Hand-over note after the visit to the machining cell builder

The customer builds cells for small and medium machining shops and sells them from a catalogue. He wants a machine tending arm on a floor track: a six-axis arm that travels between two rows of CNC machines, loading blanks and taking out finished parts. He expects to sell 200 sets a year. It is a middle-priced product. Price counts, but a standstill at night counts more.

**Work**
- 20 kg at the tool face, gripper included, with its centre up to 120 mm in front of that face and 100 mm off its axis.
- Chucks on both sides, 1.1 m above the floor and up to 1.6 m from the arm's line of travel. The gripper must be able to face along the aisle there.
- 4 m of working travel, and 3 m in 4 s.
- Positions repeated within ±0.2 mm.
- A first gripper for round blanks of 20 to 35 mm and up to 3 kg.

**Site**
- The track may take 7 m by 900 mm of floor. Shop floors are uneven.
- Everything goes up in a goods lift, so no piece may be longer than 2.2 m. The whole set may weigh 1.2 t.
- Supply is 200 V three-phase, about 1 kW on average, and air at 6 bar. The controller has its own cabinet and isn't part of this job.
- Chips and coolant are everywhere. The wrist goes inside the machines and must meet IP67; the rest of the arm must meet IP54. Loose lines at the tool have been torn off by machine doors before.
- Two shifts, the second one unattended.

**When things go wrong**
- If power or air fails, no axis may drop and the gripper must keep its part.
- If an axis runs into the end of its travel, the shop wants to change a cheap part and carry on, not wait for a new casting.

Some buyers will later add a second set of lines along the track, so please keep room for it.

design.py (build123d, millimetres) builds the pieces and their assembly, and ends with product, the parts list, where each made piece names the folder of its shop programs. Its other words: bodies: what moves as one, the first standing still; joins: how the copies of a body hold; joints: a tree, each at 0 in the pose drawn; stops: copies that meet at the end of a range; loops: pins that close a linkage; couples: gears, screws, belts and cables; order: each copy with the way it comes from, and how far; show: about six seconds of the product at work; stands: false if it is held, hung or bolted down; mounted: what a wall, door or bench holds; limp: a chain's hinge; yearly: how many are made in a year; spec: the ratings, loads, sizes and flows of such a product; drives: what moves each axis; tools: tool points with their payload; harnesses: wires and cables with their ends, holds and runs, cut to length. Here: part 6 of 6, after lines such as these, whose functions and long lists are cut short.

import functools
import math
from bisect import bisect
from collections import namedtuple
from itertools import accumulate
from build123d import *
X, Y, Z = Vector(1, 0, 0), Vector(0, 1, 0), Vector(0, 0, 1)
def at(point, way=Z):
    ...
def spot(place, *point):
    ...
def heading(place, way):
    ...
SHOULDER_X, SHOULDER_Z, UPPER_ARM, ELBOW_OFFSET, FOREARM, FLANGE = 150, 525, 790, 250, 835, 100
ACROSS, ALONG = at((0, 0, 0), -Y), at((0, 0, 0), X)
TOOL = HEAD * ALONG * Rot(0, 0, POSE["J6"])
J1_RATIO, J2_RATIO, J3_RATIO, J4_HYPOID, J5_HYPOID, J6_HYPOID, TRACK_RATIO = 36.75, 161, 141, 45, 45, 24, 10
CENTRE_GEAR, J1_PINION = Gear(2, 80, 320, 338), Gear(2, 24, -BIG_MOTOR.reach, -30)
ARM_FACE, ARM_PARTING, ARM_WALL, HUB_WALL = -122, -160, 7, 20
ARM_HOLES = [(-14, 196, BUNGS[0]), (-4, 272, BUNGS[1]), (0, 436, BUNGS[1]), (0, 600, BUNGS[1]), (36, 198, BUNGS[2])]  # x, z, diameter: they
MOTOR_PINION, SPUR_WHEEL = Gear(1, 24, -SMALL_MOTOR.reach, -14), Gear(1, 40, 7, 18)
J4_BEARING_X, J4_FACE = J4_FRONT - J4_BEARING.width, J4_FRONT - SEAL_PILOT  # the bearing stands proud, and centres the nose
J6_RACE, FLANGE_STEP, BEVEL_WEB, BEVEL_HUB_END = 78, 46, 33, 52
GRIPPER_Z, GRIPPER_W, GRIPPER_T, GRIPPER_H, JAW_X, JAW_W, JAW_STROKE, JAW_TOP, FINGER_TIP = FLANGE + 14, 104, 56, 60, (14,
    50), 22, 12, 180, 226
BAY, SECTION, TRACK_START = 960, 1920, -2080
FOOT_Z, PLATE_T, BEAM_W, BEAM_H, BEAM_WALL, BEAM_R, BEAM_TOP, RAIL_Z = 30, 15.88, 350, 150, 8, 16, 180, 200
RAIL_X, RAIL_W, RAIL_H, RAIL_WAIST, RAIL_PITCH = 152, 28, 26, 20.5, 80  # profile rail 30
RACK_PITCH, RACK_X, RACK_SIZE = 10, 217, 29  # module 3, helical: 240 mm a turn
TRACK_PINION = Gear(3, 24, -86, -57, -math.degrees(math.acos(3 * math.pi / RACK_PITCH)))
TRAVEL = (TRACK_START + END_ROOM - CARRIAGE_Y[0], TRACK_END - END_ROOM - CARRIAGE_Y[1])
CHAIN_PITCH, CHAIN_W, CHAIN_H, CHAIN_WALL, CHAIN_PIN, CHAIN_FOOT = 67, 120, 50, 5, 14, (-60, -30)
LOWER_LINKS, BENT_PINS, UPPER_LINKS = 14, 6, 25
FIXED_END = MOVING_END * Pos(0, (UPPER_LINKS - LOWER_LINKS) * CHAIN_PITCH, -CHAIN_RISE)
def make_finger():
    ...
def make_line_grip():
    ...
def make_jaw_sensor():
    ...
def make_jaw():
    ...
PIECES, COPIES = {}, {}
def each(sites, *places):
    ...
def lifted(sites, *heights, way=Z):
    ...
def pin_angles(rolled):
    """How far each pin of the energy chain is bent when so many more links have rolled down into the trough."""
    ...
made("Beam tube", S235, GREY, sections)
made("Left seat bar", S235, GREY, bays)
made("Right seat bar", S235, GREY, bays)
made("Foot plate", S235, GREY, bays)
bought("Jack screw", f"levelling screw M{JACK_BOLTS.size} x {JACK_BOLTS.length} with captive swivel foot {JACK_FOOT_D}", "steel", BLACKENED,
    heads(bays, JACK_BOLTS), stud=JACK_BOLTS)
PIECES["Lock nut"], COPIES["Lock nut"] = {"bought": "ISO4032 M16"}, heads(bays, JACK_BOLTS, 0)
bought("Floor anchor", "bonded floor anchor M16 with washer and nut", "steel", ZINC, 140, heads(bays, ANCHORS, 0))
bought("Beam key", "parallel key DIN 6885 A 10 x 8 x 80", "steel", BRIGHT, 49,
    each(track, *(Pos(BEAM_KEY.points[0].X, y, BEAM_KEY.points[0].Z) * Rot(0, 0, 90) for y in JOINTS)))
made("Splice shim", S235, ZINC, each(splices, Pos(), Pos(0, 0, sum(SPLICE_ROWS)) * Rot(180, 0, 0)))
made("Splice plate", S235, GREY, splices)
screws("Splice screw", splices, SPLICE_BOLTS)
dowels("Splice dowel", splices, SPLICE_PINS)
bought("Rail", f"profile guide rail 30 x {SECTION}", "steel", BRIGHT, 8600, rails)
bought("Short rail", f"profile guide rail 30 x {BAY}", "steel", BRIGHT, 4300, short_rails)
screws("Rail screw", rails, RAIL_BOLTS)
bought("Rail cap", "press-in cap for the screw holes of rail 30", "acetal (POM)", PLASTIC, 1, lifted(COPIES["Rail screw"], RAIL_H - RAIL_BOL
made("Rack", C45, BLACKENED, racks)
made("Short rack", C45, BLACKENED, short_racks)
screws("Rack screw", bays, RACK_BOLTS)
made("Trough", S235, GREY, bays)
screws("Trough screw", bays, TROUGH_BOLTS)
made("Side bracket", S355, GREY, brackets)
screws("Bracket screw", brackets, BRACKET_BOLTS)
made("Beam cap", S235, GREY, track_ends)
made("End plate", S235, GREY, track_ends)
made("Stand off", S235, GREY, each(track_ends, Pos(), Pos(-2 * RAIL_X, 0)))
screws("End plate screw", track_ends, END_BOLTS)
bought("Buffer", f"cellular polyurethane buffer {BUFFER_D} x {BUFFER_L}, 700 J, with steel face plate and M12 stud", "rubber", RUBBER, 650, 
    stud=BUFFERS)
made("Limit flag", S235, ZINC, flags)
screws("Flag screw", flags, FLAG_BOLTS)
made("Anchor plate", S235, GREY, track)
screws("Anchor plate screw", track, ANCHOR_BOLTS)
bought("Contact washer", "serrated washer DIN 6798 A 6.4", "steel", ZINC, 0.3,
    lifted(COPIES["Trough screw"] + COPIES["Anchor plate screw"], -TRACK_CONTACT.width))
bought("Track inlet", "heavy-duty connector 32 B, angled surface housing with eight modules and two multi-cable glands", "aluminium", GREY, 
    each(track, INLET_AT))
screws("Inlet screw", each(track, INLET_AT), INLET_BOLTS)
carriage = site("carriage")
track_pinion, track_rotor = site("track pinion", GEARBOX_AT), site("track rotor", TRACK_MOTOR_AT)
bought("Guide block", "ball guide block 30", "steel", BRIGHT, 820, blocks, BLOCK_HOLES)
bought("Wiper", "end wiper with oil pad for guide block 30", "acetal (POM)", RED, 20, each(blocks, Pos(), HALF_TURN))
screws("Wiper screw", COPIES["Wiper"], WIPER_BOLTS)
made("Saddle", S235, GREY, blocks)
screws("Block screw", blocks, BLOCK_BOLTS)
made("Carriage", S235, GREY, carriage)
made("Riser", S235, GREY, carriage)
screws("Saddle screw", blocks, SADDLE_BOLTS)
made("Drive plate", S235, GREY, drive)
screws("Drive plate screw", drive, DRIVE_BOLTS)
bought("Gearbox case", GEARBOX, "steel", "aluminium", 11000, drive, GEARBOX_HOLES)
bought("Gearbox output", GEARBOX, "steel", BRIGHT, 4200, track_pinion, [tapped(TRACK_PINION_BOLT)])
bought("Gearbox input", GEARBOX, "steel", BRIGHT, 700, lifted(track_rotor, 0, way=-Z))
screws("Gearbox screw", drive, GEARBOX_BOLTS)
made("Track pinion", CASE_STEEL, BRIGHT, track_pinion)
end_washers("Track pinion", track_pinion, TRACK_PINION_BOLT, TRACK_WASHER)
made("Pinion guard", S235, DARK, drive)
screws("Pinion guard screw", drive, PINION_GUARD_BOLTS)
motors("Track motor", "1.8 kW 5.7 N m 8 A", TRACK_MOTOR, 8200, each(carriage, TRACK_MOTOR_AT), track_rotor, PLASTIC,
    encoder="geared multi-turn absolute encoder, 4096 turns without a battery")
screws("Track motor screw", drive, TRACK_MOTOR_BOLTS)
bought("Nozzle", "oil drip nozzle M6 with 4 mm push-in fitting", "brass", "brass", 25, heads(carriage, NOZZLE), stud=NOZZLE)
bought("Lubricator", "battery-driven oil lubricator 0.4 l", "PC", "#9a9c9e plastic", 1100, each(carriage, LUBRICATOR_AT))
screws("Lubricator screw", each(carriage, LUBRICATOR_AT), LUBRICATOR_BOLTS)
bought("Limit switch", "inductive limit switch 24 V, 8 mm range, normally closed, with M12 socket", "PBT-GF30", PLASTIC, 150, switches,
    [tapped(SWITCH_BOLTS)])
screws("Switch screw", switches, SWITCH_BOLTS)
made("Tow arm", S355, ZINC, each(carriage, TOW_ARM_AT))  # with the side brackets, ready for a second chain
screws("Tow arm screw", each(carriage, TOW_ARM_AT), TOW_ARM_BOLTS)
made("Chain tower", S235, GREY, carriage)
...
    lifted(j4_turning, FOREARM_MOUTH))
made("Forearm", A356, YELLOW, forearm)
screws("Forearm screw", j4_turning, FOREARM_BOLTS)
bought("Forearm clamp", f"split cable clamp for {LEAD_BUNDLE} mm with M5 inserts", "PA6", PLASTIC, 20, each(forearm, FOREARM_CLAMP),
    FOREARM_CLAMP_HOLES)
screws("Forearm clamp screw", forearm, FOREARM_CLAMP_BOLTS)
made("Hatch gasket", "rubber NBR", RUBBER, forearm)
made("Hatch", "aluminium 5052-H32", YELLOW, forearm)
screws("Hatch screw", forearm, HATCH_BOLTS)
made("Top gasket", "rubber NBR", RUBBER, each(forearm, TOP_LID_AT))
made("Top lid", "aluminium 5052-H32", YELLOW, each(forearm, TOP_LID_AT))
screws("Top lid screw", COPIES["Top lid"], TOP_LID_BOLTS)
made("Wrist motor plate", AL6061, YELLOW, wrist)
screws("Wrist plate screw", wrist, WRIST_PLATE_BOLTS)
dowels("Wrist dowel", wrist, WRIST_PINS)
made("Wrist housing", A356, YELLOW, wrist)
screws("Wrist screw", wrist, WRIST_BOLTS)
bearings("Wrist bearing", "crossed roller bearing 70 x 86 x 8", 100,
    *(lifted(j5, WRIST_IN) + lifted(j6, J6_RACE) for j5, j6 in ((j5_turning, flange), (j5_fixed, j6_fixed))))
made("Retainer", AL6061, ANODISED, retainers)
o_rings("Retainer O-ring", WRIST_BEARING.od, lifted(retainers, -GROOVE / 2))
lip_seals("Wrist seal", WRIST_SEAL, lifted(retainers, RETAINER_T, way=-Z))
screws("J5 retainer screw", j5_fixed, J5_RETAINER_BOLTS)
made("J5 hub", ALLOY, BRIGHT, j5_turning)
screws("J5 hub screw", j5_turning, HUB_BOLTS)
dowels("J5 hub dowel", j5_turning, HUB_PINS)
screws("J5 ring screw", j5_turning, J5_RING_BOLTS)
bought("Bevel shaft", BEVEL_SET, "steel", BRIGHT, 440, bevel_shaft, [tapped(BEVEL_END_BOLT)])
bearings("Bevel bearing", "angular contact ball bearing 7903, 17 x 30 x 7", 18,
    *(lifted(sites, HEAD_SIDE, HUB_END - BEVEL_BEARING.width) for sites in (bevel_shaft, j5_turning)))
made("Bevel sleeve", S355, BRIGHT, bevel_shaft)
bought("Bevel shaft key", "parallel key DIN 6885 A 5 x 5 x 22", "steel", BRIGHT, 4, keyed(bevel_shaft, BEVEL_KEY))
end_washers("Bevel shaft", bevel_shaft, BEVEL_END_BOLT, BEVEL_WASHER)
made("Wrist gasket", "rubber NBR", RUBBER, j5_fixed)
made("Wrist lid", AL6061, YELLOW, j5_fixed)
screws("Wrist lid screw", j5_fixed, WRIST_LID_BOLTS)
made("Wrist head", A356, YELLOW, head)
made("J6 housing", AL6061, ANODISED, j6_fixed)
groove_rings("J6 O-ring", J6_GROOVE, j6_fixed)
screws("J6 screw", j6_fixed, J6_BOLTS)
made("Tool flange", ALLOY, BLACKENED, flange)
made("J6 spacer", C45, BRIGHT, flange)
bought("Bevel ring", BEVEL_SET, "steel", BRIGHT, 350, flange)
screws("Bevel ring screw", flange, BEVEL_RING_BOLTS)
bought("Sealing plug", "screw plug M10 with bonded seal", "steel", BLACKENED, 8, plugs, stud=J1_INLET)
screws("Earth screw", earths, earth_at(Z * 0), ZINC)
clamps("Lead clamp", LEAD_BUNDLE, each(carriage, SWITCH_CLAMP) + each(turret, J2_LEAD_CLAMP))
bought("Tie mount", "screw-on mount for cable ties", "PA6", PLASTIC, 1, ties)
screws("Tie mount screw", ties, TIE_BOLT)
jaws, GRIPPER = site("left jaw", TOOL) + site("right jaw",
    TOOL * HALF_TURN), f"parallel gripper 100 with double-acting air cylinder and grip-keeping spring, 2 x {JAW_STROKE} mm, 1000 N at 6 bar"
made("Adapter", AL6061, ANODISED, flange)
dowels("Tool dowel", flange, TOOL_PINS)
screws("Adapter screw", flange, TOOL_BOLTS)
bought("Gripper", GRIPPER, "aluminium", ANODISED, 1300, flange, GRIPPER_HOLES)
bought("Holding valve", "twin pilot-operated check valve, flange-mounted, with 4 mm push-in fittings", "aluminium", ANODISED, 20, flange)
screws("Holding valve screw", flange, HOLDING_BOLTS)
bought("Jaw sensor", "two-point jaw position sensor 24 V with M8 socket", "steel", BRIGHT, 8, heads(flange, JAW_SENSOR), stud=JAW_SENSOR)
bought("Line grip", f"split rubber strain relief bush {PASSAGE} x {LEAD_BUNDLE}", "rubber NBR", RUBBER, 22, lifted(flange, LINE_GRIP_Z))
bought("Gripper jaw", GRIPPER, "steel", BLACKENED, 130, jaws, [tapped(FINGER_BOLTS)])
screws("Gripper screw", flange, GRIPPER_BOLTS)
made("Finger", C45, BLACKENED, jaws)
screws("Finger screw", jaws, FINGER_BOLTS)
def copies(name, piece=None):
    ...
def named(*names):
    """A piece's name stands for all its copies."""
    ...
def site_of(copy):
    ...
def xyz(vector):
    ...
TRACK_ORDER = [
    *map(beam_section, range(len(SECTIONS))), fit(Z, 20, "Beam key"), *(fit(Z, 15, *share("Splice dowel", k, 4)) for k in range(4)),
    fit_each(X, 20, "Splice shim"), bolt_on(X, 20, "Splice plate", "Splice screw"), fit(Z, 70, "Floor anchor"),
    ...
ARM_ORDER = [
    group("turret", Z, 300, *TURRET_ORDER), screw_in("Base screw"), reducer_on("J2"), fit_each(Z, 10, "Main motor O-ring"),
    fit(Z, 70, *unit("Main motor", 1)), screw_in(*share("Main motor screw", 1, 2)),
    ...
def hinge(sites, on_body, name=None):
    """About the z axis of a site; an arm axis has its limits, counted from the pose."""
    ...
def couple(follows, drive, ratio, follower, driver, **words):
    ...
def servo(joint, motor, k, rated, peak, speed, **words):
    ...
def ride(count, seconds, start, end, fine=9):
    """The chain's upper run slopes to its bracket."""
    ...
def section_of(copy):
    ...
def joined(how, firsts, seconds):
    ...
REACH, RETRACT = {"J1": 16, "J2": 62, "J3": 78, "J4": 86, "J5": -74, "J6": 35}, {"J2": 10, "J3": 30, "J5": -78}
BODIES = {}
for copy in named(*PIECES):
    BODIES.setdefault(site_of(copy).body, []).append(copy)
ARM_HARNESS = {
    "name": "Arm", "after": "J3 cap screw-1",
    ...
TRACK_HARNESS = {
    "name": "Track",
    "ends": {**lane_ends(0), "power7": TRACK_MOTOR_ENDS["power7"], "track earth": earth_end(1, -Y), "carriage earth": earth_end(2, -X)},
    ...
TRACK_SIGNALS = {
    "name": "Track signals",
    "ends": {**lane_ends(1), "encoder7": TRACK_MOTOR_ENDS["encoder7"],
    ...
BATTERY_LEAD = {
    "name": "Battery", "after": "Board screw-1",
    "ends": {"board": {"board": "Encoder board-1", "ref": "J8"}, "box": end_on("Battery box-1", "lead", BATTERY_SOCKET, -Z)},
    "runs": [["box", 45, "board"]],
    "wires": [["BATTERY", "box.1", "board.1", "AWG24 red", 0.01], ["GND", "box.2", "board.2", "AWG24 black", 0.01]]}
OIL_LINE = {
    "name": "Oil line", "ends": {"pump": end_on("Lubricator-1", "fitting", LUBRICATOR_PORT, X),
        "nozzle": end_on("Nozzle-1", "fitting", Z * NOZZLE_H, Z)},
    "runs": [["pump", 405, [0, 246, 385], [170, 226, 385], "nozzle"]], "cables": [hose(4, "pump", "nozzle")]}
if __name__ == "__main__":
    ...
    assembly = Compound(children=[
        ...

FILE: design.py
        *copies("Jaw sensor", make_jaw_sensor()),  # Jaw sensor
        *copies("Line grip", make_line_grip()),  # Line grip
        *copies("Gripper jaw", make_jaw()),  # Gripper jaw
        *copies("Gripper screw"),  # Gripper screw
        *copies("Finger", make_finger()),  # Finger
        *copies("Finger screw"),  # Finger screw
    ])

product = {
    "name": "Rail-mounted machine tending arm",
    "yearly": 200,  # sets of arm and track, estimated

    "pieces": PIECES,
    "bodies": BODIES,
    "joins": [
        *joined("weld", named("Left seat bar", "Right seat bar", "Foot plate"), sorted(named("Beam tube") * 2) * 3),
        *joined("press", named("J1 seal", "J4 seal", "Tube seal", "Wrist seal"),
            named("Turret", "J4 nose", "J4 lid", "Wrist head", "Retainer")),
        *joined("snap", named("Forearm line seal", "Grommet", "Cover plug"), named("Forearm", "Cable guard", "J4 cover")),
        # Screws hold these faces; the glue is anaerobic flange sealant, which keeps the oil in and parts for service
        *joined("glue", named("J4 motor plate", "J4 spindle", "Wrist motor plate", "J5 hub"),
            named("Elbow housing", "Forearm", "Wrist housing", "Wrist head")),
        *joined("snap", named("Large bung", "Middle bung", "Small bung"), named("Upper arm") * len(ARM_HOLES)),
        *joined("press", named("J1 stop dowel", "J1 dog dowel", "J2 stop dowel", "Stand pipe", "J3 stop dowel"),
            named("Base") * 2 + named("Turret") * 4 + named("Elbow housing")),
        *joined("press", named("Rail cap"), [bar for bar in named("Rail", "Short rail") for _ in range((SECTION if bar in named("Rail") else BAY) // RAIL_PITCH)]),
        *([pin, f"Beam tube-{section_of(pin)}", "press"] for pin in named("Splice dowel")),
        ["Line grip-1", "Tool flange-1", "press"],
        *joined("press", named("Needle bearing", "J5 hub dowel"), named("Wrist housing") * 2 + named("Wrist head") * 2),
        *joined("press", named("Base dowel", "J4 plate dowel", "Wrist dowel", "Tool dowel"),
            named("Riser", "Riser", "Elbow housing", "Elbow housing", "Forearm", "Forearm", "Tool flange"))],
    "joints": [
        {"name": "track", "type": "slide", "on": "track", "moves": "carriage", "at": [RAIL_X, 0, RAIL_Z + RAIL_H / 2], "axis": [0, 1, 0],
            "range": list(TRAVEL)},
        hinge(turret, "carriage", "J1"), hinge(lifted(each(arm, ACROSS), -ARM_FACE, way=-Z), "turret", "J2"),
        hinge(j3_case, "upper arm", "J3"),
        hinge(lifted(j4_turning, J4_BEARING_X), "elbow", "J4"), hinge(j5_turning, "forearm", "J5"),
        hinge(lifted(flange, J6_RACE), "head", "J6"),
        hinge(track_pinion, "carriage"), hinge(track_rotor, "carriage"), hinge(centre_gear, "turret"), hinge(j1_rotor, "turret"),
        hinge(j2_rotor, "turret"), hinge(j3_rotor, "elbow"),
        *(hinge([shaft], stage.body) for shafts in (pinions, small_rotors) for shaft, stage in zip(shafts, stages)),
        hinge(bevel_shaft, "head"),
        *({**hinge(each([link], at(Y * CHAIN_PITCH, -X)), after.body), "range": [-angle - (after.body == "carriage"), 180 / BENT_PINS + 1 - angle], "limp": True}
            for after, link, angle in zip(carriage + links[::-1], links[::-1], pin_angles(0)[::-1])),
        *({"name": body, "type": "slide", "on": "flange", "moves": body, "at": xyz(spot(place, sum(JAW_X) / 2, 0, JAW_TOP - 18)),
            "axis": xyz(heading(place, -X)), "range": [0, JAW_STROKE]} for body, place in jaws)],
    "loops": [{"between": [links[0].body, "track"], "at": xyz(FIXED_END.position), "axis": [1, 0, 0]}],
    "stops": [
        {"joint": "track", "at": TRAVEL[0], "between": ["Carriage-1", "Buffer-1"]},
        {"joint": "track", "at": TRAVEL[1], "between": ["Carriage-1", "Buffer-3"]},
        *({"joint": site_of(jaw).body, "at": end, "between": [jaw, "Gripper-1"]} for jaw in named("Gripper jaw")
            for end in (0, JAW_STROKE))],
    "couples": [
        couple("track pinion", "track", 360 / (RACK_PITCH * TRACK_PINION.teeth), "Track pinion", "Rack-3"),  # it runs on all the racks
        couple("track rotor", "track pinion", TRACK_RATIO, "Gearbox input", "Gearbox output", unit=True),
        couple("centre gear", "J1", J1_RATIO, "J1 reducer input", "J1 reducer carrier", unit=True),
        couple("J1 rotor", "centre gear", -CENTRE_GEAR.teeth / J1_PINION.teeth, "J1 pinion", "Centre gear"),
        couple("J2 rotor", "J2", J2_RATIO, "J2 reducer input", "J2 reducer carrier", unit=True),
        couple("J3 rotor", "J3", J3_RATIO, "J3 reducer input", "J3 reducer carrier", unit=True),
        couple("bevel shaft", "J6", BEVEL_RATIO, "Bevel shaft", "Bevel ring"),
        couple("J4 pinion", "J4", J4_HYPOID, "J4 hypoid pinion", "J4 hypoid ring", unit=True),
        couple("J5 pinion", "J5", J5_HYPOID, "J5 hypoid pinion", "J5 hypoid ring", unit=True),
        # The J6 pinion lies in the forearm, so it also turns J6_HYPOID times with J5; a couple has one drive
        couple("J6 pinion", "bevel shaft", J6_HYPOID, "J6 hypoid pinion", "J6 hypoid ring", unit=True),
        *(couple(f"{joint} rotor", f"{joint} pinion", SPUR_WHEEL.teeth / MOTOR_PINION.teeth, f"Motor pinion-{k}", f"Spur wheel-{k}")
            for k, joint in enumerate(WRIST_AXES, 1))],
    "drives": [  # the wrist's peaks are current limits, which spare the gears
        servo("track", "Track motor", 1, 1300, 3900, 1000), servo("J1", "Main motor", 1, 780, 2300, 195),
        servo("J2", "Main motor", 2, 1100, 3000, 175), servo("J3", "J3 motor", 1, 410, 1020, 180),
        servo("J4", "Wrist motor", 1, 60, 100, 360), servo("J5", "Wrist motor", 2, 60, 100, 360),
        servo("J6", "Wrist motor", 3, 38, 60, 550, **{"with": "J5"}),
        # One piston moves both jaws together
        *({"joint": site_of(jaw).body, "by": ["Gripper-1", jaw], "rated": 500, "peak": 500, "speed": 100} for jaw in named("Gripper jaw"))],
    "tools": [{"on": "Tool flange-1", "at": xyz(spot(TOOL, 0, 0, FLANGE)), "payload_kg": 20}],
    "harnesses": [TRACK_HARNESS, TRACK_SIGNALS, ARM_HARNESS, BATTERY_LEAD, OIL_LINE],
    "order": [step for part in TRACK_ORDER + ARM_ORDER for step in part],
    "show": [
        {"move": REACH, "seconds": 1.3},
        {"move": {"left jaw": JAW_STROKE, "right jaw": JAW_STROKE}, "seconds": 0.3},
        {"move": RETRACT, "seconds": 0.9},
        *ride(9, 2.4, REACH, {"J1": -164, "J6": 215}),
        {"move": {joint: REACH[joint] for joint in RETRACT}, "seconds": 0.9},
        {"move": {"left jaw": 0, "right jaw": 0}, "seconds": 0.3}],
    "stands": False,
    "mounted": named("Foot plate", "Floor anchor"),  # levelled by the jack screws, then drawn down by the anchors
    "spec": {"grams": 1070000, "volts": 200, "watts": 1000},  # the arm's 250 kg; estimated: carriage 120 kg, track 120 kg a metre, gripper 3 kg
}
